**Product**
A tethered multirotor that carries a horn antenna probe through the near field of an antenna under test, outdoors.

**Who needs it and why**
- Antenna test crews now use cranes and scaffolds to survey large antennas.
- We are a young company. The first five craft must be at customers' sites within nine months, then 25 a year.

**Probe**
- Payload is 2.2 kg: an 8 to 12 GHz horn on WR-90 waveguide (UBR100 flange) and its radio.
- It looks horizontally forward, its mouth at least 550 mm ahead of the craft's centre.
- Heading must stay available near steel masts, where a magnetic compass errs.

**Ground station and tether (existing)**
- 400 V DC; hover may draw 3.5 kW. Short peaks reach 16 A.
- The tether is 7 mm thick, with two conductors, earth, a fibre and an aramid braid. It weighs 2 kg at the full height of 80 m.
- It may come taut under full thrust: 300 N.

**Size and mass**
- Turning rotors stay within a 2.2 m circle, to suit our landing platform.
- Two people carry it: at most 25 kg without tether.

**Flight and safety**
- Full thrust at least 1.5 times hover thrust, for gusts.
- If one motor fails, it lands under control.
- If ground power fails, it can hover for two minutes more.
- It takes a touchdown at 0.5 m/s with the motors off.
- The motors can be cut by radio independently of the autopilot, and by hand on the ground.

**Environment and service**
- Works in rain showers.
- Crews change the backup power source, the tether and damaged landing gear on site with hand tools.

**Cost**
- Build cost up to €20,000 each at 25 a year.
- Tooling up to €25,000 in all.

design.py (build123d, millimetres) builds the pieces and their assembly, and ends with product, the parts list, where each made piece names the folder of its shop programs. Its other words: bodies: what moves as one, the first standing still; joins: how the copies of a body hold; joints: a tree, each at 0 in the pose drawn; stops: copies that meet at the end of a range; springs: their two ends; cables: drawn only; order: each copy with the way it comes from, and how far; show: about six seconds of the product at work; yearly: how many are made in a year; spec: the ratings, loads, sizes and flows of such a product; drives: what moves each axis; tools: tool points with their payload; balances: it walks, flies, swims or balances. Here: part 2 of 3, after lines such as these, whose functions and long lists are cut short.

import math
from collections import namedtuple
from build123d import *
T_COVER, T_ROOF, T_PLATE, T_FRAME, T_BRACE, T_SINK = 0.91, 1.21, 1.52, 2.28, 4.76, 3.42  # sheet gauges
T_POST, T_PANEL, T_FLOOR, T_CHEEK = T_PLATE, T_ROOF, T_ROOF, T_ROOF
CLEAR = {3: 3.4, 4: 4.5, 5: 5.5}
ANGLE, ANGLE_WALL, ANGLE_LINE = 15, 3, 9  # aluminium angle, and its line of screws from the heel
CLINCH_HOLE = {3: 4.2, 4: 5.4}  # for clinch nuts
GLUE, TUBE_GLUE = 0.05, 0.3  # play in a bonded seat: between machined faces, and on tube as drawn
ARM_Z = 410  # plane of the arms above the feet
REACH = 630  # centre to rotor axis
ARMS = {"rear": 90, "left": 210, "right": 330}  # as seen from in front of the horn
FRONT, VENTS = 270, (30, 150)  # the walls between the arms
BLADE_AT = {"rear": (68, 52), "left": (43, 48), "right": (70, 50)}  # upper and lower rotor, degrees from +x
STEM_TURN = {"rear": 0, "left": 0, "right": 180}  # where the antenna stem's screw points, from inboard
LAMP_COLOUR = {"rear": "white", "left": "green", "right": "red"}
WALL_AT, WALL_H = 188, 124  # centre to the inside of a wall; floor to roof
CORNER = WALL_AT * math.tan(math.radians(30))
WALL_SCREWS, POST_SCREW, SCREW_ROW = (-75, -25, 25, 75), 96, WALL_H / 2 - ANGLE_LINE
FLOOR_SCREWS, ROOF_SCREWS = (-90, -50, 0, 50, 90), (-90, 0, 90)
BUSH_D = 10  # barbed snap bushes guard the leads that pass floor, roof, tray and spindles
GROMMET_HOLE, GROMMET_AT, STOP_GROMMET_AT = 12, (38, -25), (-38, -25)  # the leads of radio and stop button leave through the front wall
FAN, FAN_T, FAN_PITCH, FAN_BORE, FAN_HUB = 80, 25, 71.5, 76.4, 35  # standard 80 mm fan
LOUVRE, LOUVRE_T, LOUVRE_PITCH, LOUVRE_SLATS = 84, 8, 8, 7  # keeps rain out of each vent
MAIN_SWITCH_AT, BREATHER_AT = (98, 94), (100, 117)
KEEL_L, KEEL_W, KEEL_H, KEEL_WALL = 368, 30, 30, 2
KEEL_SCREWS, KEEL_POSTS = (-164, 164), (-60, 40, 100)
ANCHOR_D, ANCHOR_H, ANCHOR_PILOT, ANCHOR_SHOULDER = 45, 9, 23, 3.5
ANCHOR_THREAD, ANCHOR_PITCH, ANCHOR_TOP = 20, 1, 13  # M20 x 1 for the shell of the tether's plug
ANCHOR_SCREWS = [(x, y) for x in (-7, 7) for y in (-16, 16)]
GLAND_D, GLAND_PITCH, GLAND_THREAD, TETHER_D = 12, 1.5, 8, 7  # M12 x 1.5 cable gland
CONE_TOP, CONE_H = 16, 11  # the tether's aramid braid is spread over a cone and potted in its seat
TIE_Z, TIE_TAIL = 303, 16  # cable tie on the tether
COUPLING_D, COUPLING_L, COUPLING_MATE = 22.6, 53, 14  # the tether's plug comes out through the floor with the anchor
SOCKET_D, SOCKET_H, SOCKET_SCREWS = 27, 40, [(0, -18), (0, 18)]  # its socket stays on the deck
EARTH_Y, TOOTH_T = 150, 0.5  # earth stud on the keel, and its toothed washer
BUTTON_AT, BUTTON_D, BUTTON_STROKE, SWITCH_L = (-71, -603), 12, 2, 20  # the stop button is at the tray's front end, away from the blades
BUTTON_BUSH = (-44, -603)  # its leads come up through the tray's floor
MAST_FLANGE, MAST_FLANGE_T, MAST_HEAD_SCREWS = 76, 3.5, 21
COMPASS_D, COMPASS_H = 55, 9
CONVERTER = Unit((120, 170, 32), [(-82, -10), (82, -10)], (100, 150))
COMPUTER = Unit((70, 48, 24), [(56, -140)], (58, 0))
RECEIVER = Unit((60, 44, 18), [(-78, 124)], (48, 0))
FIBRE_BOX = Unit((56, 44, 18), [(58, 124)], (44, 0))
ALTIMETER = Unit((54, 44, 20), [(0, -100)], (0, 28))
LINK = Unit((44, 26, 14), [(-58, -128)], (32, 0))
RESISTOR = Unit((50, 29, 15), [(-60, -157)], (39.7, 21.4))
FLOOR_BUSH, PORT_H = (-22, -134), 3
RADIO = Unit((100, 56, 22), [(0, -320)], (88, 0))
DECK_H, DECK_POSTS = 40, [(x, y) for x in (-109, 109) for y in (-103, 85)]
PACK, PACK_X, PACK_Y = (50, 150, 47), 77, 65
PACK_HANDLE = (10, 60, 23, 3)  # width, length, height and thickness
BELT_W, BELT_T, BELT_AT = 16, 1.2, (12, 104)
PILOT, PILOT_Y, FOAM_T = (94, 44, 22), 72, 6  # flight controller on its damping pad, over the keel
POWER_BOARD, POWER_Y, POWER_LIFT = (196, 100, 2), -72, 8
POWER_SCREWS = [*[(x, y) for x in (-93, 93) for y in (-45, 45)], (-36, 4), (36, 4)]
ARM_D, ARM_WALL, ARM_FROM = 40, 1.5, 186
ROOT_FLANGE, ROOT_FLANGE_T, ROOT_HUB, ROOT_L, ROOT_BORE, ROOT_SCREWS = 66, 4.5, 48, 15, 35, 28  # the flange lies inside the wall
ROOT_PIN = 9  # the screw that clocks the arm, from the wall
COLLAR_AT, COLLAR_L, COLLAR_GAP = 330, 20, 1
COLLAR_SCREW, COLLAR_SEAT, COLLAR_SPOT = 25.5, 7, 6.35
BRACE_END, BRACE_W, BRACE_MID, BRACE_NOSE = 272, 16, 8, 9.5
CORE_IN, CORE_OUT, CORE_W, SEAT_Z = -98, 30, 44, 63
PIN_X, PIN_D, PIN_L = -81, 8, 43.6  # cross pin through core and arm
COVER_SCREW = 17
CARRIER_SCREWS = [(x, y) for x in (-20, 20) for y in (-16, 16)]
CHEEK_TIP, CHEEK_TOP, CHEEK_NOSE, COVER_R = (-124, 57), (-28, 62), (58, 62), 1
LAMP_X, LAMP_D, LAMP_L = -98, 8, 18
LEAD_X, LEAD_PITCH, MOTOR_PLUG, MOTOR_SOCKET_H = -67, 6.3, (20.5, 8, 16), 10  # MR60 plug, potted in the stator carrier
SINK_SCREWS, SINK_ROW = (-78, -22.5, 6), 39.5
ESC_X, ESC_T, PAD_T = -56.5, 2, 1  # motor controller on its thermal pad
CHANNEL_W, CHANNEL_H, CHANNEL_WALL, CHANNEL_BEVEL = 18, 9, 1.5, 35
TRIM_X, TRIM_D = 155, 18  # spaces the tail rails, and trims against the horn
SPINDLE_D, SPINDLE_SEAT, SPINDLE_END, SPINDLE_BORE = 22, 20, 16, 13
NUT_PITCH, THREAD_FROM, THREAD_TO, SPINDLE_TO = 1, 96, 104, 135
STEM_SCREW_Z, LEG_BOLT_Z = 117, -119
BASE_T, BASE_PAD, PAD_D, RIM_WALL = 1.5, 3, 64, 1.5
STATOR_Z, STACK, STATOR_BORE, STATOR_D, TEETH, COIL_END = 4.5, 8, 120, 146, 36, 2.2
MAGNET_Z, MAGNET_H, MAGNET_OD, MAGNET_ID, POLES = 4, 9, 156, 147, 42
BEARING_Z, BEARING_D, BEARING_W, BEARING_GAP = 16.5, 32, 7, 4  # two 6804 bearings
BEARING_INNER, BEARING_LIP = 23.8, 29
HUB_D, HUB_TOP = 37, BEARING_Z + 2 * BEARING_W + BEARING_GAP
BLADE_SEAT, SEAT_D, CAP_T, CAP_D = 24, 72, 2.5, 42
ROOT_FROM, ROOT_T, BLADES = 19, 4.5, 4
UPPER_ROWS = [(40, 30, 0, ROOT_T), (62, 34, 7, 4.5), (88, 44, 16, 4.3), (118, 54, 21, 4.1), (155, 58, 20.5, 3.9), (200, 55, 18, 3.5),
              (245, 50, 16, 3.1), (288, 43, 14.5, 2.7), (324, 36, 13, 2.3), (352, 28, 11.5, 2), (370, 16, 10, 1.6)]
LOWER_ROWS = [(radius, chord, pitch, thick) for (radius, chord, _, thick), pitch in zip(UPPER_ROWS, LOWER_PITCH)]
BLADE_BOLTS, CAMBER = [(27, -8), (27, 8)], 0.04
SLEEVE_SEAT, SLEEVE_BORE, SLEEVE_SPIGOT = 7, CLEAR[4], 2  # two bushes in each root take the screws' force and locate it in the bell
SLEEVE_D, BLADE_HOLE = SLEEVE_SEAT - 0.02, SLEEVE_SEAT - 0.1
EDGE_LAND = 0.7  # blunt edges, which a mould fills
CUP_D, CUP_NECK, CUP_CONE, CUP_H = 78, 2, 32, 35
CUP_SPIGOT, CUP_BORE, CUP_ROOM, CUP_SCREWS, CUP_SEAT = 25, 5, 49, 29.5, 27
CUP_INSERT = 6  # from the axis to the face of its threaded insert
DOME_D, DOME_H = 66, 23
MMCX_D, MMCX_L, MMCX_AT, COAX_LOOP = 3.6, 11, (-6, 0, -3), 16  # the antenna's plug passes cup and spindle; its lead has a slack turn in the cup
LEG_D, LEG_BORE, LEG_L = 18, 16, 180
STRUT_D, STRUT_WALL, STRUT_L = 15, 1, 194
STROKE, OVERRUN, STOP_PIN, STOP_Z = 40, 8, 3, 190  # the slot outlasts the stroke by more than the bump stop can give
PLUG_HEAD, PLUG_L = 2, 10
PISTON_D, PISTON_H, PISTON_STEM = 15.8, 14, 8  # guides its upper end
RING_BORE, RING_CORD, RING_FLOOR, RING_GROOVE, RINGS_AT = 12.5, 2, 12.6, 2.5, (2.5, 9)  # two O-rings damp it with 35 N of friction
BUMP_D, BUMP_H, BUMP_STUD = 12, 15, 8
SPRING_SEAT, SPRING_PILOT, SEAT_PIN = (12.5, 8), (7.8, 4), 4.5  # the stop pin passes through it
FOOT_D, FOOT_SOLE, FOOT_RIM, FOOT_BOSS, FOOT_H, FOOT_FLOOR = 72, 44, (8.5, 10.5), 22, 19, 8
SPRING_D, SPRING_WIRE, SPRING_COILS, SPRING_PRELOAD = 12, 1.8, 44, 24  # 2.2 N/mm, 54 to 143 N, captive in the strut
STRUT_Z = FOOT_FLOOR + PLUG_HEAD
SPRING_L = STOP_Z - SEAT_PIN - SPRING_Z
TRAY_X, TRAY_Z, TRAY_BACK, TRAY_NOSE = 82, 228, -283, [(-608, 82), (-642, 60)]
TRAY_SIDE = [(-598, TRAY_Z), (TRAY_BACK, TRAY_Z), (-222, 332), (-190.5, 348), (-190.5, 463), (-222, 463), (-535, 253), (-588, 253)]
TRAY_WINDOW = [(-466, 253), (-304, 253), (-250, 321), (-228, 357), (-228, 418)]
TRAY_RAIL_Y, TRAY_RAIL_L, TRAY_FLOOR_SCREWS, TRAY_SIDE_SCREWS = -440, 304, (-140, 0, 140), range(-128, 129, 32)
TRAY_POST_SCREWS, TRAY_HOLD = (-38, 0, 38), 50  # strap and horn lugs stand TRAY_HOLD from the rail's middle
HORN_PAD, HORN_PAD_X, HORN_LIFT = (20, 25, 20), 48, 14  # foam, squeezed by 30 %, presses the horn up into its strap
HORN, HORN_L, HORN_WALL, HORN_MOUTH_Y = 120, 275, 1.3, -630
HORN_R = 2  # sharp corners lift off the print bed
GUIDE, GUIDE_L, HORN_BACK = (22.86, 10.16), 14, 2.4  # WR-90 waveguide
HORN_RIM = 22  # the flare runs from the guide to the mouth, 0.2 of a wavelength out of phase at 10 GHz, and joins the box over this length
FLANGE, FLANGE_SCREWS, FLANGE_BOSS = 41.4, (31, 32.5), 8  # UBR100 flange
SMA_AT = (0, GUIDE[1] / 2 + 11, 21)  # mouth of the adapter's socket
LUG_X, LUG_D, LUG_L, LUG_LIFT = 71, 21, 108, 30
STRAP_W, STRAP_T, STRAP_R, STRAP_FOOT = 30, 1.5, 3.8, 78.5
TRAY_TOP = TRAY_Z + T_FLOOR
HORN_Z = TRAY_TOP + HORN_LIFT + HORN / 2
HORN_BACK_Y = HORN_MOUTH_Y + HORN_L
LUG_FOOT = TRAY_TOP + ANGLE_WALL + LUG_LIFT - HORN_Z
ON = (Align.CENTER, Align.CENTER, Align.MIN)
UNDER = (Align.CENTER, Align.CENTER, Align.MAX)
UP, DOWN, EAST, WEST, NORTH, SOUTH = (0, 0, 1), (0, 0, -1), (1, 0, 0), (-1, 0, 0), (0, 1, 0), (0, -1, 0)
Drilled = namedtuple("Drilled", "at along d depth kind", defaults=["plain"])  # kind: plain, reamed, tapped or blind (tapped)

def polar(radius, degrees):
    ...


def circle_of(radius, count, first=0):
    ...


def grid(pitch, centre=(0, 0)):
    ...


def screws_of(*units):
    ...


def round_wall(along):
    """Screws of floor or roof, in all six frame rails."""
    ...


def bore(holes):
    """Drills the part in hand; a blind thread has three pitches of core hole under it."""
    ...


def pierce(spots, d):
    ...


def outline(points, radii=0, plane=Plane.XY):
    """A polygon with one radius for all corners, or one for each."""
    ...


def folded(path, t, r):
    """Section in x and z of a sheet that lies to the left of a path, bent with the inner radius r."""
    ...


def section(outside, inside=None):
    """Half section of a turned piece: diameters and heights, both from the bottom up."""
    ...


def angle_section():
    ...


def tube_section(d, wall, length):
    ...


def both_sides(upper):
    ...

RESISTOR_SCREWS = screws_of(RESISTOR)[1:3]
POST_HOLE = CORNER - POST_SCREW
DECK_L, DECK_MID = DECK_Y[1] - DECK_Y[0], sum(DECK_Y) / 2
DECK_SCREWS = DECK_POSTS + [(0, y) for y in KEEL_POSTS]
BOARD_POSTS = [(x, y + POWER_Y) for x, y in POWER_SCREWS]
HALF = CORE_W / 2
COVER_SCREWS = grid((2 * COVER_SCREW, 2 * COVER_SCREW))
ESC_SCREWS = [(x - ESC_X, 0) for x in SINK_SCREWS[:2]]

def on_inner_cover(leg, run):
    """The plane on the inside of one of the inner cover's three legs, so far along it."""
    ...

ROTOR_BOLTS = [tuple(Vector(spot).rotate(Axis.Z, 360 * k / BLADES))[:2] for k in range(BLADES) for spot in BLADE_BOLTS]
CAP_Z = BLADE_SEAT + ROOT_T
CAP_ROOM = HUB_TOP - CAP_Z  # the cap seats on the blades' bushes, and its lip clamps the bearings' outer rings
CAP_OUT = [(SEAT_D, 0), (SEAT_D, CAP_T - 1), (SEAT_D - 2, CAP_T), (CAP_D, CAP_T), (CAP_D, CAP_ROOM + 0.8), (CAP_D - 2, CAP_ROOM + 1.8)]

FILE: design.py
CAP_IN = [(HUB_D + 0.9, 0), (HUB_D + 0.1, 0.4), (HUB_D + 0.1, CAP_ROOM), (BEARING_LIP, CAP_ROOM), (BEARING_LIP, CAP_ROOM + 1.8)]
CAP_HOLES = [Drilled((x, y, 0), UP, CLEAR[4], CAP_T) for x, y in ROTOR_BOLTS]


def make_blade_cap():
    with BuildPart() as cap:
        revolve(section(CAP_OUT, CAP_IN), Axis.Z)
        bore(CAP_HOLES)
    return cap.part


# The spacers are faced as a pair, the inner one 0.03 shorter, so that the locknut preloads the bearings back to back
INNER_SPACER = (BEARING_INNER, SPINDLE_SEAT + 0.1, BEARING_GAP)  # outside, bore, length
OUTER_SPACER = (BEARING_D - 0.1, BEARING_LIP, BEARING_GAP)


def ring(outside, inside, length):
    with BuildPart() as piece:
        Cylinder(outside / 2, length, align=ON)
        Hole(inside / 2)
    return piece.part


def make_inner_spacer():
    return ring(*INNER_SPACER)


def make_outer_spacer():
    return ring(*OUTER_SPACER)


SLEEVE_L = SLEEVE_SPIGOT + ROOT_T
SLEEVE_OUT = [(SLEEVE_D - 0.6, 0), (SLEEVE_D, 0.3), (SLEEVE_D, SLEEVE_L)]


def make_blade_bush():
    with BuildPart() as bush:
        revolve(section(SLEEVE_OUT, [(SLEEVE_BORE, 0), (SLEEVE_BORE, SLEEVE_L)]), Axis.Z)
    return bush.part


def blade_lines(radius, chord, pitch, thick):
    """Points on the back and the face of a blade, from the leading edge at +y. The flat root grows into a cambered aerofoil."""
    foil = min(1, (radius - UPPER_ROWS[0][0]) / 70)
    width, slope, back, face = chord * polar(1, pitch)[0], math.tan(math.radians(pitch)), [], []
    for k in range(13):
        s = (1 - math.cos(math.pi * k / 12)) / 2
        full = foil * 2.6 * math.sqrt(s) * (1 - s) + (1 - foil) * 0.98 * math.sqrt(max(0, 1 - (2 * s - 1) ** 4))
        y = width * (0.5 - 0.1 * foil - s)
        middle, half = y * slope + foil * CAMBER * chord * (4 * s * (1 - s) - 0.7), (EDGE_LAND + (thick - EDGE_LAND) * full) / 2
        back.append((y, middle + half))
        face.append((y, middle - half))
    return back, face


def lofted_blade(rows):
    start, width = rows[0][:2]
    with BuildPart() as blade:
        for row in rows:
            back, face = blade_lines(*row)
            with BuildSketch(Plane.YZ.offset(row[0])):
                with BuildLine():
                    add([Edge.make_spline([Vector(p) for p in line], parameters=list(range(13))) for line in (back, face)])
                    Line(back[0], face[0])
                    Line(back[-1], face[-1])
                make_face()
        loft()
        with BuildSketch():
            with Locations((ROOT_FROM, 0)):
                Rectangle(start - ROOT_FROM, width + 1, align=(Align.MIN, Align.CENTER))
            pierce(BLADE_BOLTS, BLADE_HOLE)
        extrude(amount=ROOT_T / 2, both=True)
    return blade.part


def make_upper_blade():
    return lofted_blade(UPPER_ROWS)


def make_lower_blade():
    with BuildPart() as blade:
        add(lofted_blade(LOWER_ROWS))
        mirror(about=Plane.XZ, mode=Mode.REPLACE)
    return blade.part


# ================================================================ antenna cup and leg
CUP_OUT = [(SPINDLE_BORE - 1.1, -CUP_SPIGOT), (SPINDLE_BORE - 0.1, 0.5 - CUP_SPIGOT), (SPINDLE_BORE - 0.1, 0), (SPINDLE_END, 0), (SPINDLE_END, CUP_NECK),
           (CUP_D, CUP_CONE), (CUP_D, CUP_H - 0.5), (CUP_D - 1, CUP_H)]
CUP_IN = [(CUP_BORE, -CUP_SPIGOT), (CUP_BORE, 12), (20, 12), (CUP_ROOM, 25), (CUP_ROOM, CUP_H)]
CUP_SPOTS, CUP_SPOT_D = circle_of(CUP_SCREWS, 4, 45), 6.35
CUP_HOLES = [Drilled((-SPINDLE_BORE / 2, 0, STEM_SCREW_Z - SPINDLE_TO), EAST, 4, 5)]  # for an M3 insert


def make_antenna_cup():
    with BuildPart() as cup:
        revolve(section(CUP_OUT, CUP_IN), Axis.Z)
        for x, y in CUP_SPOTS:
            bore([Drilled((x, y, CUP_SEAT), UP, CLEAR[3], CUP_H - CUP_SEAT), Drilled((x, y, CUP_SEAT), DOWN, CUP_SPOT_D, 15)])
        bore(CUP_HOLES)
    return cup.part


LEG_Z = ARM_Z - THREAD_TO - LEG_L
LEG_HOLES = [Drilled((LEG_D / 2, 0, ARM_Z + LEG_BOLT_Z - LEG_Z), WEST, 4.2, LEG_D), Drilled((LEG_D / 2, 0, STOP_Z - LEG_Z), WEST, STOP_PIN, LEG_D)]
STRUT_SLOT = (STOP_Z - STRUT_Z - STROKE - OVERRUN, STOP_Z - STRUT_Z, STOP_PIN + 0.2)  # the pin's places at its ends, and its width


def make_leg():
    with BuildPart() as leg:
        revolve(tube_section(LEG_D, (LEG_D - LEG_BORE) / 2, LEG_L), Axis.Z)
        bore(LEG_HOLES)
    return leg.part


def make_strut():
    low, high, width = STRUT_SLOT
    with BuildPart() as strut:
        revolve(tube_section(STRUT_D, STRUT_WALL, STRUT_L), Axis.Z)
        with BuildSketch(Plane.YZ):
            with Locations((0, (low + high) / 2)):
                SlotOverall(high - low + STOP_PIN, width, rotation=90)
        extrude(amount=STRUT_D, both=True, mode=Mode.SUBTRACT)
    return strut.part


PLUG_D = STRUT_D - 2 * STRUT_WALL - TUBE_GLUE  # one closes the strut's foot, one the spindle's end
PLUG_OUT = [(STRUT_D - 0.4, -PLUG_HEAD), (STRUT_D - 0.4, 0), (PLUG_D, 0), (PLUG_D, PLUG_L - 0.5), (PLUG_D - 1, PLUG_L)]


def make_strut_plug():
    with BuildPart() as plug:
        revolve(section(PLUG_OUT), Axis.Z)
        bore([Drilled((0, 0, -PLUG_HEAD), UP, 4, PLUG_HEAD + PLUG_L, "tapped")])
    return plug.part


PISTON_OUT = [(PLUG_D - 1, -PISTON_STEM), (PLUG_D, 0.5 - PISTON_STEM), (PLUG_D, 0), (PISTON_D, 0), (PISTON_D, PISTON_H - 0.5), (PISTON_D - 1, PISTON_H)]
PISTON_HOLE = Drilled((0, 0, PISTON_H), DOWN, 4, BUMP_STUD + 2, "blind")


def make_strut_piston():
    with BuildPart() as piston:
        revolve(section(PISTON_OUT), Axis.Z)
        for z in RINGS_AT:
            revolve(section([(PISTON_D, z), (PISTON_D, z + RING_GROOVE)], [(RING_FLOOR, z), (RING_FLOOR, z + RING_GROOVE)]), Axis.Z, mode=Mode.SUBTRACT)
        bore([PISTON_HOLE])
    return piston.part


SEAT_OUT = [(SPRING_PILOT[0] - 1, -SPRING_PILOT[1]), (SPRING_PILOT[0], 0.5 - SPRING_PILOT[1]), (SPRING_PILOT[0], 0), (SPRING_SEAT[0], 0), SPRING_SEAT]
SEAT_HOLE = Drilled((SPRING_SEAT[0] / 2, 0, SEAT_PIN), WEST, STOP_PIN, SPRING_SEAT[0])


def make_spring_seat():
    with BuildPart() as seat:
        revolve(section(SEAT_OUT), Axis.Z)
        bore([SEAT_HOLE])
    return seat.part


def make_leg_spring():
    return ring(SPRING_D, SPRING_D - 2 * SPRING_WIRE, SPRING_L)


FOOT_RECESS = (9.5, 3.5)  # for the screw's head
FOOT_OUT = [(FOOT_SOLE, 0), (FOOT_D - 10, 4.2), (FOOT_D, FOOT_RIM[0]), (FOOT_D, FOOT_RIM[1]), (FOOT_BOSS + 6, 13), (FOOT_BOSS, 16), (FOOT_BOSS, FOOT_H)]
FOOT_SOCKET = [(CLEAR[4], FOOT_FLOOR), (STRUT_D + 0.3, FOOT_FLOOR), (STRUT_D + 0.3, FOOT_H - 0.6), (STRUT_D + 1.5, FOOT_H)]


def make_foot():
    with BuildPart() as foot:
        revolve(section(FOOT_OUT, [(FOOT_RECESS[0], 0), FOOT_RECESS, (CLEAR[4], FOOT_RECESS[1]), *FOOT_SOCKET]), Axis.Z)
    return foot.part


# ================================================================ tray and horn
TRAY_LINE = TRAY_X - ANGLE_LINE
STRAP_Y, LUG_Y = TRAY_RAIL_Y - TRAY_HOLD, TRAY_RAIL_Y + TRAY_HOLD
TRAY_SCREWS = [(x, TRAY_RAIL_Y + y) for x in (-TRAY_LINE, TRAY_LINE) for y in TRAY_FLOOR_SCREWS]
TRAY_POST_Y = -WALL_AT - T_COVER
SIDE_RAIL_SCREWS = [(TRAY_RAIL_Y + y, TRAY_TOP + ANGLE_LINE) for y in TRAY_SIDE_SCREWS[1:]]
SIDE_POST_SCREWS = [(TRAY_POST_Y - ANGLE_LINE, ARM_Z + z) for z in TRAY_POST_SCREWS]


def make_tray_floor():
    edge = [(x, y) for y, x in both_sides([(TRAY_BACK, TRAY_X), *TRAY_NOSE])]
    with BuildPart() as floor:
        with BuildSketch():
            with Locations((0, -TRAY_RAIL_Y)):
                add(outline(edge, [2, 10, 10, 10, 10, 2]))
                pierce(TRAY_SCREWS + screws_of(RADIO), CLEAR[3])
                pierce([BUTTON_AT], BUTTON_D + 0.2)
                pierce([BUTTON_BUSH], BUSH_D)
                pierce([(-TRAY_LINE, LUG_Y), (TRAY_LINE, LUG_Y), (-TRAY_LINE, STRAP_Y), (TRAY_LINE, STRAP_Y)], CLEAR[4])  # room for screw tips, and drains
        extrude(amount=T_FLOOR)
    return floor.part


def make_tray_side():
    with BuildPart() as side:
        with BuildSketch():
            with Locations((-TRAY_RAIL_Y, -TRAY_Z)):
                add(outline(TRAY_SIDE, 4))
                add(outline(TRAY_WINDOW, 3), mode=Mode.SUBTRACT)
                pierce(SIDE_RAIL_SCREWS + SIDE_POST_SCREWS, CLEAR[3])
        extrude(amount=T_FRAME)
    return side.part


TRAY_RAIL_HOLES = [*[Drilled((x, ANGLE_LINE, 0), UP, 3, ANGLE_WALL, "tapped") for x in (*TRAY_FLOOR_SCREWS, -TRAY_HOLD, TRAY_HOLD)],
                   *[Drilled((x, 0, ANGLE_LINE), NORTH, 3, ANGLE_WALL, "tapped") for x in TRAY_SIDE_SCREWS]]
TRAY_POST_HOLES = [*[Drilled((x, TRAY_X - WALL_SCREWS[-1], 0), UP, CLEAR[3], ANGLE_WALL) for x in (-SCREW_ROW, SCREW_ROW)],
                   *[Drilled((x, 0, ANGLE_LINE), NORTH, 3, ANGLE_WALL, "tapped") for x in TRAY_POST_SCREWS]]
TRAY_POST_L = 2 * SCREW_ROW + 14


def make_tray_rail():
    with BuildPart() as rail:
        extrude(angle_section(), amount=TRAY_RAIL_L / 2, both=True)
        bore(TRAY_RAIL_HOLES)
    return rail.part


def make_tray_post():
    with BuildPart() as post:
        extrude(angle_section(), amount=TRAY_POST_L / 2, both=True)
        bore(TRAY_POST_HOLES)
    return post.part


def make_horn_pad():
    with BuildPart() as pad:
        with BuildSketch():
            RectangleRounded(*HORN_PAD[:2], 3)
        extrude(amount=HORN_PAD[2])
    return pad.part


STRAP_H = HORN_Z + HORN / 2 - TRAY_TOP - ANGLE_WALL
STRAP_X = HORN / 2 + 2.5
STRAP_PATH = [(-STRAP_FOOT, 0), (-STRAP_X, 0), (-STRAP_X, STRAP_H), (STRAP_X, STRAP_H), (STRAP_X, 0), (STRAP_FOOT, 0)]
STRAP_HOLES = [Drilled((x, 0, 0), UP, CLEAR[3], STRAP_T) for x in (-TRAY_LINE, TRAY_LINE)]


def make_horn_strap():
    with BuildPart() as strap:
        extrude(folded(STRAP_PATH, STRAP_T, STRAP_R), amount=STRAP_W / 2, both=True)
        bore(STRAP_HOLES)
    return strap.part


LUG_MID, LUG_SEAT = LUG_FOOT + LUG_D / 2 - 1, LUG_FOOT + 14


def flare(wall):
    """Waveguide and flare, grown by a wall."""
    mouth = HORN - 2 * HORN_WALL
    with BuildPart() as way:
        for z, (w, h) in ((0, GUIDE), (GUIDE_L, GUIDE), (HORN_L, (mouth, mouth))):
            with BuildSketch(Plane.XY.offset(z)):
                Rectangle(w + 2 * wall, h + 2 * wall)
        loft(ruled=True)
    return way.part


def make_horn():
    inside = HORN - 2 * HORN_WALL
    with BuildPart() as hollow:  # round the flare
        with Locations((0, 0, HORN_BACK)):
            Box(inside, inside, HORN_L - HORN_RIM - HORN_BACK, align=ON)
        Box(FLANGE + 3, FLANGE + 3, FLANGE_BOSS, align=ON, mode=Mode.SUBTRACT)
        add(flare(HORN_WALL), mode=Mode.SUBTRACT)
    with BuildPart() as horn:
        with BuildSketch():
            RectangleRounded(HORN, HORN, HORN_R)
        extrude(amount=HORN_L)
        add([hollow.part, flare(0)], mode=Mode.SUBTRACT)
        with BuildPart() as lug:  # two round-nosed lugs carry it
            with BuildSketch(Plane.XZ) as half:
                Polygon((0, 0), (LUG_D / 2 - 4, 0), (LUG_D / 2, 4.5), (LUG_D / 2, LUG_L), (0, LUG_L), align=None)
                fillet(half.vertices().sort_by_distance((LUG_D, LUG_L))[0], LUG_D / 2 - 1)
                fillet(half.vertices().sort_by_distance((LUG_D / 2, 4.5))[0], 8)
            capsule = revolve(axis=Axis.Z, mode=Mode.PRIVATE)
            with Locations((-LUG_X, LUG_MID), (LUG_X, LUG_MID)):
                add(capsule)
            with Locations(*[(side * (HORN / 2 + 4), LUG_MID) for side in (-1, 1)]):
                Box(9, 12, LUG_L - LUG_D / 2, align=ON)
            split(bisect_by=Plane((0, LUG_FOOT, 0), z_dir=NORTH))
        for x in (-TRAY_LINE, TRAY_LINE):
            bore([Drilled((x, LUG_FOOT, HORN_BACK_Y - LUG_Y), NORTH, 3.6, LUG_D), Drilled((x, LUG_SEAT, HORN_BACK_Y - LUG_Y), NORTH, 6.5, LUG_D)])
        bore([Drilled((x, y, 0), UP, 5, FLANGE_BOSS) for x, y in grid(FLANGE_SCREWS)])  # for M4 inserts
        bore([Drilled((x, y, 0), UP, 12, HORN_BACK) for x, y in grid((90, 90))])  # the plating bath drains
    return horn.part


# ================================================================ bought parts
def button_screw(d, length):
    """ISO 7380"""
    head, high, key = 1.9 * d, 0.55 * d, {3: 2, 4: 2.5, 5: 3}[d]
    with BuildPart() as screw:
        with BuildSketch(Plane.XZ):
            with BuildLine():
                Polyline((0.2 * head, high), (0, high), (0, -length), (0.38 * d, -length), (d / 2, 0.12 * d - length), (d / 2, 0), (head / 2, 0), (head / 2, 0.15 * high))
                ThreePointArc((head / 2, 0.15 * high), (0.37 * head, 0.68 * high), (0.2 * head, high))
            make_face()
        revolve(axis=Axis.Z)
        with BuildSketch(Plane.XY.offset(high)):
            RegularPolygon(key / 2, 6, major_radius=False)
        extrude(amount=-0.6 * high, mode=Mode.SUBTRACT)
    return screw.part


def cap_screw(d, length):
    """ISO 4762"""
    head, key = {3: (5.5, 2.5), 4: (7, 3)}[d]
    with BuildPart() as screw:
        revolve(section([(0.76 * d, -length), (d, 0.12 * d - length), (d, 0), (head, 0), (head, 0.9 * d), (0.9 * head, d)]), Axis.Z)
        with BuildSketch(Plane.XY.offset(d)):
            RegularPolygon(key / 2, 6, major_radius=False)
        extrude(amount=-0.55 * d, mode=Mode.SUBTRACT)
    return screw.part


def hexagon(flats, d, high):
    with BuildPart() as nut:
        with BuildSketch():
            RegularPolygon(flats / 2, 6, major_radius=False)
            Circle(d / 2, mode=Mode.SUBTRACT)
        extrude(amount=high)
    return nut.part


def stepped(outside, inside=None):
    with BuildPart() as piece:
        revolve(section(outside, inside), Axis.Z)
    return piece.part


def make_lug_pillar():
    with BuildPart() as pillar:
        with BuildSketch():
            RegularPolygon(2.75, 6, major_radius=False)
        extrude(amount=LUG_LIFT)
        Cylinder(1.5, 4.5, align=UNDER)
        bore([Drilled((0, 0, LUG_LIFT), DOWN, 3, 9)])
    return pillar.part


def make_thumb_nut():
    with BuildPart() as nut:
        revolve(section([(8, 0), (8, 2), (13, 2), (13, 6), (12, 6.5)], [(4, 0), (4, 6.5)]), Axis.Z)
        with Locations((0, 0, 2)):
            with PolarLocations(7, 12):
                Cylinder(1, 5, align=ON, mode=Mode.SUBTRACT)
    return nut.part


def make_bearing_outer_ring():
    land, shield = BEARING_LIP - 0.6, BEARING_INNER + 0.4
    return stepped([(BEARING_D, 0), (BEARING_D, BEARING_W)], [(land, 0), (land, 0.3), (shield, 0.3), (shield, BEARING_W - 0.3), (land, BEARING_W - 0.3), (land, BEARING_W)])


MOTOR_NOSE, MOTOR_CUPS = (MOTOR_PLUG[0] - 2, MOTOR_PLUG[1] - 2, 7), 4  # where the halves mate, and the hood over the plug's solder cups


def make_motor_plug():
    length, width, high = MOTOR_PLUG
    with BuildPart() as plug:
        with BuildSketch():
            SlotOverall(length, width, rotation=90)
        extrude(amount=-high)
        for z, depth in ((-MOTOR_CUPS, MOTOR_CUPS), (-high, MOTOR_NOSE[2])):
            with BuildSketch(Plane.XY.offset(z)):
                SlotOverall(*MOTOR_NOSE[:2], rotation=90)
            extrude(amount=depth, mode=Mode.SUBTRACT)
    return plug.part


def make_motor_socket():
    with BuildPart() as socket:
        for size, high in ((MOTOR_PLUG, -MOTOR_SOCKET_H), (MOTOR_NOSE, MOTOR_NOSE[2])):
            with BuildSketch():
                SlotOverall(*size[:2], rotation=90)
            extrude(amount=high)
    return socket.part


def make_friction_ring():
    with BuildPart() as o_ring:
        Torus((RING_BORE + RING_CORD) / 2, RING_CORD / 2)
    return o_ring.part


YOKE_R, TIP_R, TOOTH_W = STATOR_BORE / 2 + 3, STATOR_D / 2 - 1.5, 5


def make_stator():
    with BuildPart() as stator:
        with BuildSketch():
            Circle(STATOR_D / 2)
            Circle(TIP_R, mode=Mode.SUBTRACT)
            with PolarLocations(TIP_R, TEETH, 180 / TEETH):
                Rectangle(5, 2.4, mode=Mode.SUBTRACT)
            with PolarLocations((YOKE_R + TIP_R) / 2, TEETH):
                Rectangle(TIP_R - YOKE_R + 1, TOOTH_W)
            Circle(YOKE_R)
            Circle(STATOR_BORE / 2, mode=Mode.SUBTRACT)
        extrude(amount=STACK)
    return stator.part


def make_windings():
    with BuildPart() as coils:
        with BuildSketch(Plane.YZ.offset(YOKE_R)):
            RectangleRounded(TOOTH_W + 2 * COIL_END + 1, STACK + 2 * COIL_END, COIL_END)
            Rectangle(TOOTH_W, STACK, mode=Mode.SUBTRACT)
        coil = extrude(amount=TIP_R - YOKE_R - 0.3, mode=Mode.PRIVATE)
        with PolarLocations(0, TEETH):
            add(coil.moved(Pos(0, 0, STACK / 2)))
    return coils.part


def make_magnet_ring():
    with BuildPart() as rotor:
        with BuildSketch():
            Circle(MAGNET_OD / 2)
            Circle(MAGNET_ID / 2, mode=Mode.SUBTRACT)
            with PolarLocations(MAGNET_ID / 2, POLES):
                Rectangle(5, 1.6, mode=Mode.SUBTRACT)  # between the magnets
        extrude(amount=MAGNET_H)
    return rotor.part


def make_satellite_antenna():
    with BuildPart() as antenna:
        with BuildSketch(Plane.XZ):
            with BuildLine():
                Polyline((0, DOME_H), (0, 0), (DOME_D / 2, 0), (DOME_D / 2, 6), (DOME_D / 2 - 3, 10))
                Spline((DOME_D / 2 - 3, 10), (DOME_D / 3, DOME_H - 4), (0, DOME_H), tangents=[(-0.4, 1), (-1, 0)])
            make_face()
        revolve(axis=Axis.Z)
        with Locations((MMCX_AT[0], 0, 0)):
            Box(6, 6, 6, align=UNDER)  # MMCX socket
        bore([Drilled(MMCX_AT, EAST, MMCX_D, 3), *[Drilled((x, y, 0), UP, 3, 6) for x, y in CUP_SPOTS]])
    return antenna.part


def make_compass():
    with BuildPart() as compass:
        Cylinder(COMPASS_D / 2, COMPASS_H, align=ON)
        fillet(compass.edges().group_by(Axis.Z)[-1], 5)
        bore([Drilled((x, y, 0), UP, 3, 6) for x, y in circle_of(MAST_HEAD_SCREWS, 3)])
    return compass.part

def case(size, screws=None, sockets=(), fins=0):
    """A cased unit with tapped holes below, sockets (place, way, size) and cooling fins on top."""
    with BuildPart() as unit:
        with BuildSketch():
            RectangleRounded(*size[:2], 3)
        extrude(amount=size[2])
        if fins:
            with Locations((0, 0, size[2])):
                with GridLocations(0, size[1] / (fins + 1), 1, fins):
                    Box(size[0], size[1] / (fins + 1) - 2, 12, align=UNDER, mode=Mode.SUBTRACT)
        for at, way, across in sockets:
            with Locations(Plane(at, z_dir=way)):
                Box(across, across, PORT_H, align=ON)
        if screws:
            bore([Drilled((x, y, 0), UP, 3, 7) for x, y in grid(screws)])
    return unit.part


PORT, BIG_PORT = 7, 12  # a signal socket, and one pole of a power socket
PILOT_PORTS = [((x, y, PILOT[2]), UP, PORT) for y in (10, -10) for x in range(-39, 40, 13)]
PACK_PORTS = [((s * BIG_PORT / 2, -PACK[1] / 2, PACK[2] - 11), SOUTH, BIG_PORT) for s in (1, -1)]  # plus and minus, on the front end
CONVERTER_PORTS = [((CONVERTER.size[0] / 2, y, 12), EAST, BIG_PORT) for y in (-16, -28, 22)]  # plus, minus and the input, on the outer side


def ports(unit):
    """Four sockets: on the back of the units that lie under the deck, on top of the others."""
    _, length, high = unit.size
    return [((x, length / 2, high / 2), NORTH, PORT) if unit.at[0][1] > 0 else ((x, 0, high), UP, PORT) for x in (-18, -6, 6, 18)]


def make_battery_pack():
    width, length, high, t = PACK_HANDLE
    with BuildPart() as pack:
        add(case(PACK, sockets=PACK_PORTS))
        with BuildSketch(Plane.YZ):
            with Locations((0, PACK[2])):
                Rectangle(length, high, align=(Align.CENTER, Align.MIN))
                Rectangle(length - 2 * t, high - t, align=(Align.CENTER, Align.MIN), mode=Mode.SUBTRACT)
        extrude(amount=width / 2, both=True)
    return pack.part


def make_brake_resistor():
    length, width, high = RESISTOR.size
    with BuildPart() as resistor:
        with BuildSketch():
            Rectangle(length, width)
            pierce(grid(RESISTOR.screws)[1:3], 3.2)
        extrude(amount=2)
        Box(length, 14, high, align=ON)
    return resistor.part


def make_altimeter():
    with BuildPart() as unit:
        add(case(ALTIMETER.size, ALTIMETER.screws))
        bore([Drilled((x, 0, ALTIMETER.size[2]), DOWN, 18, 2) for x in (-14, 14)])  # lenses
    return unit.part


def make_pack_strap():
    with BuildPart() as strap:
        with BuildSketch(Plane.XZ):
            with Locations((0, (PACK[2] - T_PLATE) / 2)):
                RectangleRounded(PACK[0] + 2 * BELT_T, PACK[2] + T_PLATE + 2 * BELT_T, BELT_T)
                Rectangle(PACK[0], PACK[2] + T_PLATE, mode=Mode.SUBTRACT)
        extrude(amount=BELT_W / 2, both=True)
    return strap.part


def make_fan_frame():
    with BuildPart() as frame:
        with BuildSketch(Plane.XY, Plane.XY.offset(FAN_T - 4)):
            RectangleRounded(FAN, FAN, 3.5)
            pierce(grid((FAN_PITCH, FAN_PITCH)), 4.3)
        extrude(amount=4)
        Cylinder(FAN / 2 - 0.2, FAN_T, align=ON)
        Hole(FAN_BORE / 2)
        Cylinder(FAN_HUB / 2, 3, align=ON)
        Box(FAN - 2, 4, 3, align=ON)
        Box(4, FAN - 2, 3, align=ON)
    return frame.part


def make_fan_rotor():
    with BuildPart() as rotor:
        with Locations((0, 0, 3.4)):
            Cylinder(FAN_HUB / 2, FAN_T - 4, align=ON)
        with PolarLocations(FAN_HUB / 2 + 8, 7):
            with Locations((0, 0, 14)):
                Box(21, 21, 1.2, rotation=(50, 0, 0))
    return rotor.part


def make_vent_louvre():
    with BuildPart() as louvre:
        with BuildSketch():
            RectangleRounded(LOUVRE, LOUVRE, 4)
            pierce(grid((FAN_PITCH, FAN_PITCH)), CLEAR[5])
        extrude(amount=LOUVRE_T)
        with Locations((0, 0, LOUVRE_T / 2)):
            with GridLocations(0, LOUVRE_PITCH, 1, LOUVRE_SLATS):
                Box(LOUVRE - 8, 4.5, 3 * LOUVRE_T, rotation=(45, 0, 0), mode=Mode.SUBTRACT)
    return louvre.part


def make_waveguide_adapter():
    with BuildPart() as adapter:
        with BuildSketch():
            RectangleRounded(FLANGE, FLANGE, 3)
            pierce(grid(FLANGE_SCREWS), 4.3)
        extrude(amount=4)
        Box(GUIDE[0] + 3, GUIDE[1] + 3, 30, align=ON)
        Box(*GUIDE, 28, align=ON, mode=Mode.SUBTRACT)
        with Locations(Plane(SMA_AT, z_dir=NORTH)):
            Cylinder(6.35 / 2, 10, align=UNDER)  # SMA socket
    return adapter.part


def make_lamp():
    return stepped([(LAMP_D - 0.8, -LAMP_L), (LAMP_D, 0.4 - LAMP_L), (LAMP_D, 0), (10, 0), (10, 1), (9, 1.5), (5, 1.5), (3.5, 2.5)])


def make_stop_button():
    return stepped([(10, -SWITCH_L), (10, -12), (BUTTON_D, -12), (BUTTON_D, 0), (15, 0), (15, 5), (13, 7)], [(0, -SWITCH_L), (0, 0), (10.2, 0), (10.2, 7)])


def make_main_switch():
    return stepped([(10, -SWITCH_L), (10, -12), (BUTTON_D, -12), (BUTTON_D, 0), (15, 0), (15, 1), (13, 2), (9, 2), (9, 2.5)])


def make_breather():
    return stepped([(BUTTON_D, -7), (BUTTON_D, 0), (15, 0), (15, 3), (12, 4.5)])


def make_tether_tie():
    with BuildPart() as tie:
        add(ring(TETHER_D + 2, TETHER_D - 0.4, 2.5))  # drawn tight into the sheath
        with Locations((TETHER_D / 2 + 2, 0, 0)):
            Box(3.6, 4.5, 3.5, align=ON)
            with Locations(Pos(0, 0, 1) * Rot(0, -10, 0)):
                Box(1, 2.5, TIE_TAIL, align=UNDER)
    return tie.part


def make_gland():
    with BuildPart() as gland:
        revolve(section([(GLAND_D, -GLAND_THREAD), (GLAND_D, 5.5), (16.7, 5.5), (16.7, 17), (12, 22)], [(TETHER_D, -GLAND_THREAD), (TETHER_D, 22)]), Axis.Z)
        add(hexagon(15, GLAND_D, 3.5))
    return gland.part


def make_snap_bush():
    return stepped([(12, -1), (12, 0), (BUSH_D, 0), (BUSH_D, 5.5), (BUSH_D - 1, 6.5)], [(7.6, -1), (7.6, 6.5)])


def make_clinch_nut(d, lock=0):
    """A self-locking one is higher by its nylon ring."""
    body, high = {3: (6.3, 1.5 + lock), 4: (7.9, 2 + lock)}[d]
    return stepped([(CLINCH_HOLE[d], -0.9), (CLINCH_HOLE[d], 0), (body, 0), (body, high)], [(d, -0.9), (d, high)])


def make_tether_coupling():
    """The plug; the tether's cores and fibre fan out in its shell."""
    thread_l, room = ANCHOR_TOP - ANCHOR_SHOULDER, 28
    return stepped([(COUPLING_D, 0), (COUPLING_D, COUPLING_L - 1), (COUPLING_D - 2, COUPLING_L)],
                   [(ANCHOR_THREAD, 0), (ANCHOR_THREAD, thread_l + 1), (CONE_TOP, thread_l + 1), (CONE_TOP, room), (0, room), (0, COUPLING_L)])


def make_tether_socket():
    with BuildPart() as socket:
        with BuildSketch():
            SlotCenterToCenter(2 * SOCKET_SCREWS[1][1], 9, rotation=90)
            pierce(SOCKET_SCREWS, CLEAR[3])
        extrude(amount=2.5)
        Cylinder(SOCKET_D / 2, SOCKET_H, align=ON)
        Cylinder(COUPLING_D / 2 + 0.1, COUPLING_MATE + 0.5, align=ON, mode=Mode.SUBTRACT)
        Cone(COUPLING_D / 2 + 1.1, COUPLING_D / 2 + 0.1, 1, align=ON, mode=Mode.SUBTRACT)
    return socket.part


RING_TERMINAL_HOLE, RING_TERMINAL_B, RING_TERMINAL_T = 4.3, 8, 0.75  # crimp ring terminal M4: hole, ring and thickness
RING_TERMINAL_F, RING_TERMINAL_H, RING_TERMINAL_SLEEVE = 7, 10, 4.3  # its sleeve: from the stud, length and diameter
RING_TERMINAL_BARREL, RING_TERMINAL_BARRELL = 3.3, 4.8  # its barrel: diameter and length


def make_ring_terminal_terminal():
    with BuildPart() as terminal:
        with BuildSketch():
            Circle(RING_TERMINAL_B / 2)
            with Locations((RING_TERMINAL_F / 2 - 0.1, 0)):
                Rectangle(RING_TERMINAL_F - 0.2, 0.85 * RING_TERMINAL_BARREL)  # the neck, which runs into the barrel
            Circle(RING_TERMINAL_HOLE / 2, mode=Mode.SUBTRACT)
        extrude(amount=RING_TERMINAL_T)
        with BuildSketch(Plane.YZ.offset(RING_TERMINAL_F - 0.8)):
            with Locations((0, RING_TERMINAL_BARREL / 2)):
                Circle(RING_TERMINAL_BARREL / 2)
                Circle(RING_TERMINAL_BARREL / 2 - RING_TERMINAL_T, mode=Mode.SUBTRACT)
        extrude(amount=RING_TERMINAL_BARRELL)
    return terminal.part


def make_ring_terminal_sleeve():
    with BuildPart() as sleeve:
        with BuildSketch(Plane.YZ.offset(RING_TERMINAL_F)):
            with Locations((0, RING_TERMINAL_BARREL / 2)):
                Circle(RING_TERMINAL_SLEEVE / 2)
                Circle(RING_TERMINAL_BARREL / 2 + 0.03, mode=Mode.SUBTRACT)
        extrude(amount=RING_TERMINAL_H)
        fillet(sleeve.edges().filter_by(GeomType.CIRCLE).group_by(Axis.X)[-1].sort_by(SortBy.RADIUS)[-1], 0.2)
    return sleeve.part


def make_lock_nut():
    """ISO 10511 M4"""
    with BuildPart() as nut:
        add(hexagon(7, 4, 3.2))
        add(stepped([(6.6, 3.2), (6.6, 4.5), (5.6, 5)], [(4, 3.2), (4, 5)]))
    return nut.part


def make_grommet():
    return stepped([(17, -1.5), (17, 0), (GROMMET_HOLE, 0), (GROMMET_HOLE, T_COVER), (17, T_COVER), (17, T_COVER + 1.5)], [(8, -1.5), (8, T_COVER + 1.5)])


# ================================================================ places and order of assembly
PLACES, BODIES, JOINS, ORDER = {}, {"frame": []}, [], []
FLIP, HALVES = Rot(180, 0, 0), (Location(), Rot(180, 0, 0))
FLOOR_Z, ROOF_Z = ARM_Z - WALL_H / 2, ARM_Z + WALL_H / 2
DECK_Z = FLOOR_Z + DECK_H + T_PLATE
UNDER_FLOOR = Pos(0, 0, FLOOR_Z - T_FLOOR)
SIDE = Pos(0, HALF, 0) * Rot(90, 0, 0)  # on the inside of a cheek, z inward
OUTSIDE = SIDE * FLIP * Pos(0, 0, T_CHEEK)  # on its outside, z outward
ESC_AT = SIDE * Pos(ESC_X, SINK_ROW, PAD_T)
POWER_AT = Pos(0, POWER_Y, DECK_Z + POWER_LIFT)


def wall(angle):
    """On the inside of a wall: x along it, y up, z outward."""
    return Plane((*polar(WALL_AT, angle), ARM_Z), x_dir=(*polar(1, angle + 90), 0), z_dir=(*polar(1, angle), 0)).location


def arm(name):
    return Rot(0, 0, ARMS[name]) * Pos(0, 0, ARM_Z)


def nacelle(name):
    return arm(name) * Pos(REACH, 0, 0)


def facing(point, way):
    return Plane(point, z_dir=way).location


def spot(place, point=(0, 0, 0)):
    return [round(v, 3) for v in (place * Pos(*point)).position]


def heading(place, way=UP):
    return tuple(round(v, 4) + 0.0 for v in (place * Pos(*way)).position - place.position)


def last(piece, back=0):
    return f"{piece}-{len(PLACES[piece]) - back}"


def put(piece, *places, way=UP, travel=40, body="frame", join=None):
    """Places copies, and gives the steps that bring them in from `way`, in the piece's own axes. join: (copy, kind)."""
    steps = {}
    for place in places:
        PLACES.setdefault(piece, []).append(place)
        BODIES.setdefault(body, []).append(last(piece))
        steps.setdefault(heading(place, way), []).append(last(piece))
        if join:
            JOINS.append([last(piece), *join])
    return [{"put": names, "from": list(way), "travel": travel} for way, names in steps.items()]


def screws(size, place, spots, z=0, way=UP, body="frame"):
    """Screws whose heads bear at height z of a place."""
    return put(f"Screw {size}", *[place * facing((x, y, z), way) for x, y in spots], travel=int(size.split("x")[1]) + 3, body=body)


def together(*steps):
    """The parts of one bought unit."""
    return [{**steps[0][0], "put": [name for step in steps for name in step[0]["put"]]}]


def group(name, steps, way, travel):
    return [{"group": name, "steps": steps}, {"put": [f"@{name}"], "from": list(way), "travel": travel}]


def tied(steps):
    return [{"put": step["put"], "in_place": "tied"} for step in steps]


def clinched(piece, place, spots):
    """A piece with its M4 clinch nuts, each at (point, way) on it."""
    steps = put(piece, place)
    return steps + put("Clinch nut M4", *[place * facing(*at) for at in spots], travel=5, join=(last(piece), "press"))


def frame_rail(angle, top):
    """With its clinch nuts, at the foot or the head of a wall."""
    here = wall(angle) * Rot(0, 0, 180 * top) * Pos(0, -WALL_H / 2) * Rot(-90, 0, 0)
    return clinched("Frame rail", here, [((x, ANGLE_WALL, ANGLE_LINE), NORTH) for x in (-POST_SCREW, POST_SCREW)])


def fit_floor():
    here, under, count = Pos(0, 0, FLOOR_Z), UNDER_FLOOR, len(FLOOR_SCREWS)
    steps = put("Floor", under) + put("Clinch nut M3", *[under * Pos(*at) * FLIP for at in RESISTOR_SCREWS], travel=5, join=(last("Floor"), "press"))
    for k, angle in enumerate(range(30, 390, 60)):
        steps += group(f"rail {angle}", frame_rail(angle, False), UP, 40) + screws("M3x5", under, round_wall(FLOOR_SCREWS)[k * count:(k + 1) * count], way=DOWN)
    keel = here * Rot(0, 0, 90)
    aside = clinched("Keel", keel, [((y, 0, KEEL_WALL), UP) for y in KEEL_SCREWS])
    aside += put("Locking nut M4", *[keel * Pos(y, x, KEEL_WALL) for x, y in ANCHOR_SCREWS], travel=5, join=(last("Keel"), "press"))
    steps += group("keel", aside, UP, 40)
    steps += screws("M4x6", under, [(0, y) for y in KEEL_SCREWS], way=DOWN)
    for y in KEEL_POSTS:
        steps += put("Keel pillar", here * Pos(0, y, KEEL_WALL)) + screws("M4x10", under, [(0, y)], way=DOWN)
    stud = here * Pos(0, EARTH_Y, KEEL_WALL) * Rot(0, 0, -90)
    steps += screws("M4x12", under, [(0, EARTH_Y)], way=DOWN) + put("Toothed washer", stud)
    steps += together(put("Earth terminal", stud * Pos(0, 0, TOOTH_T)), put("Terminal sleeve", stud * Pos(0, 0, TOOTH_T)))
    steps += put("Earth nut", stud * Pos(0, 0, TOOTH_T + RING_TERMINAL_T))
    steps += put("Altimeter", under * Pos(*ALTIMETER.at[0]) * FLIP) + screws("M3x8", here, screws_of(ALTIMETER), KEEL_WALL)
    steps += put("Link receiver", under * Pos(*LINK.at[0]) * FLIP) + screws("M3x6", here, screws_of(LINK))
    steps += put("Brake resistor", here * Pos(*RESISTOR.at[0])) + screws("M3x6", here, RESISTOR_SCREWS, 2)
    steps += put("Snap bush", under * Pos(*FLOOR_BUSH), way=DOWN, join=(last("Floor"), "press"))  # its barbs snap behind the sheet
    for name, at in (("Main switch", MAIN_SWITCH_AT), ("Breather", BREATHER_AT)):
        steps += put(name, under * Pos(*at) * FLIP) + put("Switch nut", here * Pos(*at))
    steps += put("Converter", *[here * Pos(x, y) * Rot(0, 0, 180 * (x < 0)) for x, y in CONVERTER.at]) + screws("M3x6", under, screws_of(CONVERTER), way=DOWN)
    for name, unit in (("Computer", COMPUTER), ("Satellite receiver", RECEIVER), ("Fibre converter", FIBRE_BOX)):
        steps += put(name, here * Pos(*unit.at[0])) + screws("M3x6", under, screws_of(unit), way=DOWN)
    for at in DECK_POSTS:
        steps += put("Deck pillar", here * Pos(*at)) + screws("M4x8", under, [at], way=DOWN)
    return steps


def fit_deck():
    top, under, pilot = Pos(0, 0, DECK_Z), Pos(0, 0, DECK_Z - T_PLATE), Pos(0, PILOT_Y, DECK_Z) * Rot(0, 0, 90)
    aside = put("Deck", under * Pos(0, DECK_MID))
    aside += put("Clinch nut M3", *[under * Pos(*at) * FLIP for at in SOCKET_SCREWS], travel=5, join=(last("Deck"), "press"))
    aside += put("Tether socket", top) + screws("M3x8", top, SOCKET_SCREWS, 2.5)
    for at in BOARD_POSTS:
        aside += put("Board pillar", top * Pos(*at)) + screws("M3x5", under, [at], way=DOWN)
    for x in (-PACK_X, PACK_X):  # in service they lift out through the hatches, and the straps stay in the deck
        aside += put("Battery pack", top * Pos(x, PACK_Y), travel=100)
        for y in BELT_AT:  # drawn tight through the deck's slots and closed by hook and loop
            aside += tied(put("Pack strap", top * Pos(x, y), join=(last("Battery pack"), "tie")))
            JOINS.append([last("Pack strap"), last("Deck"), "tie"])
    steps = group("deck", aside, UP, 60) + screws("M4x8", top, DECK_SCREWS)
    steps += put("Power board", POWER_AT) + screws("M3x5", POWER_AT, POWER_SCREWS, POWER_BOARD[2])
    steps += put("Damping pad", pilot, join=(last("Deck"), "glue"))
    return steps + put("Flight controller", pilot * Pos(0, 0, FOAM_T), join=(last("Damping pad"), "glue"))


CORNERS = [wall(a) * Rot(0, 0, turn) for a in (*VENTS, FRONT) for turn in (0, 180)]


def fit_walls():
    """Each post is screwed as it is stood up; each wall then slides down between two posts, with its top rail."""
    steps = []
    for k, side in enumerate(CORNERS):
        post = side * Pos(CORNER, 0)
        steps += group(f"post {k + 1}", clinched("Corner post", post, [((-POST_HOLE, 0, 0), DOWN)]), heading(side), 30)
        foot = -SCREW_ROW * heading(side, NORTH)[2]
        steps += screws("M4x8", post * Rot(0, 60, 0), [(POST_HOLE, foot)], T_POST)

    def hang(angle, aside, t, columns=WALL_SCREWS):
        low, high = [[(x, y) for x in columns] for y in (-SCREW_ROW, SCREW_ROW)]
        aside += group(f"top rail {angle}", frame_rail(angle, True), heading(wall(angle), DOWN), 20) + screws("M3x5", wall(angle), high, t)
        return group(f"wall {angle}", aside, UP, WALL_H + 5) + screws("M3x5", wall(angle), low, t)

    for angle in ARMS.values():
        here = wall(angle)
        aside = put("Arm panel", here) + put("Root socket", here, way=DOWN) + screws("M3x6", here, circle_of(ROOT_SCREWS, 4, 45), T_PANEL)
        steps += hang(angle, aside, T_PANEL) + screws("M4x8", here, [(x, SCREW_ROW) for x in (-POST_SCREW, POST_SCREW)], T_POST)
    for angle in VENTS:
        here = wall(angle)
        fan = here * (FLIP if angle == VENTS[0] else Pos(0, 0, -FAN_T))  # one blows out, the other in
        inward = UP if angle == VENTS[0] else DOWN
        aside = put("Vent panel", here) + together(put("Fan frame", fan, way=inward), put("Fan rotor", fan)) + put("Vent louvre", here * Pos(0, 0, T_COVER))
        aside += put("Fan screw", *[here * Pos(x, y, T_COVER + LOUVRE_T) for x, y in grid((FAN_PITCH, FAN_PITCH))], travel=20)
        steps += hang(angle, aside, T_COVER)
    here = wall(FRONT)
    aside = put("Front panel", here) + put("Grommet", here * Pos(*GROMMET_AT), here * Pos(*STOP_GROMMET_AT), join=(last("Front panel"), "snap"))
    return steps + hang(FRONT, aside, T_COVER, WALL_SCREWS[1:-1])


def fit_arms():
    steps = []
    for name, angle in ARMS.items():
        here = arm(name)
        steps += put("Arm", here * Pos(ARM_FROM, 0) * Rot(0, 90, 0))
        steps += screws("M4x6", wall(angle) * facing((0, -ROOT_HUB / 2, ROOT_PIN), SOUTH), [(0, 0)])
        for half in HALVES:
            steps += put("Collar half", here * Pos(COLLAR_AT, 0) * half, way=NORTH, join=(last("Arm"), "clamp"))
        steps += put("Pinch screw", *[here * Pos(COLLAR_AT, 0) * half * facing((0, COLLAR_SEAT, COLLAR_SCREW), NORTH) for half in HALVES], travel=25)
    for side in CORNERS:
        here = side * Pos(POST_SCREW, 0, T_POST)
        steps += put("Brace", here) + screws("M4x12", here, [(0, -SCREW_ROW), (0, SCREW_ROW)], T_BRACE)
        steps += screws("M5x12", here, [(BRACE_END - POST_SCREW, 0)], T_BRACE)
    return steps


def fit_middle_prongs():
    """The braces' middle screws go in after the tray's, which pass close by the front two."""
    return [step for side in CORNERS for step in screws("M4x12", side, [(POST_SCREW, 0)], T_POST + T_BRACE)]


def fit_nacelle(name):
    here = nacelle(name)
    aside = put("Core", here, join=(f"Arm-{list(ARMS).index(name) + 1}", "clamp")) + put("Spindle", here, travel=210)
    aside += put("Snap bush", here * facing((-SPINDLE_D / 2, 0, 0), EAST), way=DOWN, travel=100, join=(last("Spindle"), "press"))
    steps = group(f"{name} core", aside, heading(here, EAST), 100) + put("Arm pin", here * Pos(PIN_X, 0) * Rot(90, 0, 0), travel=50)
    for k, half in enumerate(HALVES):
        side, out, board = here * half * SIDE, here * half * OUTSIDE, here * half * ESC_AT
        aside = put("Cheek", side * Pos(0, 0, -T_CHEEK)) + put("Left heat sink", out) + put("Right heat sink", out)
        aside += screws("M3x5", side, [(SINK_SCREWS[-1], SINK_ROW), *[(x, -SINK_ROW) for x in SINK_SCREWS]])
        aside += put("Thermal pad", board * Pos(0, 0, -PAD_T)) + put("Motor controller", board) + screws("M3x8", board, ESC_SCREWS, ESC_T)
        steps += group(f"{name} cheek {k + 1}", aside, heading(out), 30)
        steps += put("Tail rail" if name == "rear" else "Side rail", out)
        steps += screws("M5x10", out, [(PIN_X, 0)], CHANNEL_WALL) + screws("M5x16", out, [(0, 0)], CHANNEL_WALL)
    if name == "rear":
        steps += put("Trim weight", here * Pos(TRIM_X, 0) * Rot(90, 0, 0), way=EAST)
        for half in HALVES:
            steps += screws("M5x10", here * half * OUTSIDE, [(TRIM_X, 0)], CHANNEL_WALL)
    steps += put("Nose cover", here, way=EAST, travel=60)
    return steps + put("Screw M3x6", *[here * facing((CORE_OUT + T_COVER, y, z), EAST) for y, z in COVER_SCREWS], travel=9)


def fit_stator(name, level):
    """The motor is plugged to its controller through the open side of the nacelle, and the inner cover slides in last."""
    here = nacelle(name) * HALVES[level == "lower"]
    seat, lamp = here * Pos(0, 0, SEAT_Z), here * on_inner_cover(2, LAMP_X - CHEEK_TIP[0]).location
    plug = seat * Pos(LEAD_X, 0, BASE_T)
    aside = put("Stator carrier", seat) + put("Motor plug", plug, way=DOWN, travel=10, join=(last("Stator carrier"), "glue"))
    aside += together(put("Stator", seat * Pos(0, 0, STATOR_Z), join=(last("Stator carrier"), "glue")), put("Windings", seat * Pos(0, 0, STATOR_Z)))
    steps = group(f"{name} {level} stator", aside, heading(seat), 90) + screws("M4x10", seat, CARRIER_SCREWS, BASE_PAD)
    way_out = [[v * far for v in heading(plug, way)] for way, far in ((DOWN, MOTOR_NOSE[2] + 2), (SOUTH, 6), (WEST, 80))]
    steps += [{"put": step["put"], "path": way_out} for step in put("Motor socket", plug * Pos(0, 0, -MOTOR_PLUG[2]))]
    aside = put("Inner cover", here) + put(f"{LAMP_COLOUR[name].title()} lamp", lamp * Pos(0, 0, T_COVER), travel=25) + put("Lamp nut", lamp * FLIP, travel=17)
    steps += group(f"{name} {level} cover", aside, heading(here, WEST), 110)
    return steps + put("Screw M3x6", *[here * facing((CORE_IN - T_COVER, y, COVER_SCREW), WEST) for y in (-COVER_SCREW, COVER_SCREW)], travel=45)


JOINTS, DRIVES, STOPS, SPRINGS = [], [], [], []


def fit_rotor(name, level):
    """Built on the bench, hub up, from four blades weighed as a set, and balanced complete to G6.3; then it goes on its spindle."""
    body, upper = f"{name} {level} rotor", level == "upper"
    turned, half = nacelle(name) * Rot(0, 0, BLADE_AT[name][not upper] - ARMS[name]), HALVES[not upper]
    seat, here = [place * half * Pos(0, 0, SEAT_Z) for place in (nacelle(name), turned)]

    def bearing(z):
        return together(put("Bearing outer ring", here * Pos(0, 0, z), body=body, join=(last("Bell"), "press")), put("Bearing inner ring", seat * Pos(0, 0, z)))

    gap = BEARING_Z + BEARING_W
    aside = put("Bell", here, body=body) + put("Magnet ring", here * Pos(0, 0, MAGNET_Z), way=DOWN, body=body, join=(last("Bell"), "glue"))
    aside += bearing(BEARING_Z) + put("Outer spacer", here * Pos(0, 0, gap), body=body) + put("Inner spacer", seat * Pos(0, 0, gap)) + bearing(gap + BEARING_GAP)
    for k in range(BLADES):
        root = turned * Rot(0, 0, 360 * k / BLADES) * Pos(0, 0, (SEAT_Z + BLADE_SEAT + ROOT_T / 2) * (1 if upper else -1))
        blade = put(f"{level.title()} blade", root, body=body)
        blade += put("Blade bush", *[root * half * Pos(x, y, ROOT_T / 2 - SLEEVE_L) for x, y in BLADE_BOLTS], travel=10, body=body, join=(last(f"{level.title()} blade"), "press"))
        aside += group(f"{name} {level} blade {k + 1}", blade, heading(seat), 20)
    aside += put("Blade cap", here * Pos(0, 0, CAP_Z), travel=20, body=body) + screws("M4x16", here, ROTOR_BOLTS, CAP_Z + CAP_T, body=body)
    steps = group(f"{name} {level} bell", aside, heading(seat), 90) + put("Locknut", seat * Pos(0, 0, HUB_TOP), travel=50)
    JOINTS.append({"name": body, "type": "hinge", "on": "frame", "moves": body, "at": spot(seat, (0, 0, gap)), "axis": list(heading(seat))})
    DRIVES.append({"joint": body, "by": [last("Stator"), last("Magnet ring")], "rated": 3, "peak": 5, "speed": 3200 * 6})
    return steps


def fit_antenna(name):
    turned = nacelle(name) * Rot(0, 0, STEM_TURN[name])
    here, stem = turned * Pos(0, 0, SPINDLE_TO), turned * facing((0, 0, STEM_SCREW_Z), WEST)
    aside = put("Antenna cup", here) + put("Cup insert", stem * Pos(0, 0, CUP_INSERT), travel=8, join=(last("Antenna cup"), "press"))  # set in hot
    antenna = put("Satellite antenna", here * Pos(0, 0, CUP_H))
    antenna += put("Antenna plug", here * Pos(0, 0, CUP_H) * facing(MMCX_AT, EAST), travel=5, join=(last("Satellite antenna"), "snap"))
    aside += group(f"{name} dome", antenna, UP, 20) + screws("M3x12", here, CUP_SPOTS, CUP_SEAT, DOWN)
    return group(f"{name} antenna", aside, UP, 40) + screws("M3x6", stem, [(0, 0)], SPINDLE_END / 2)
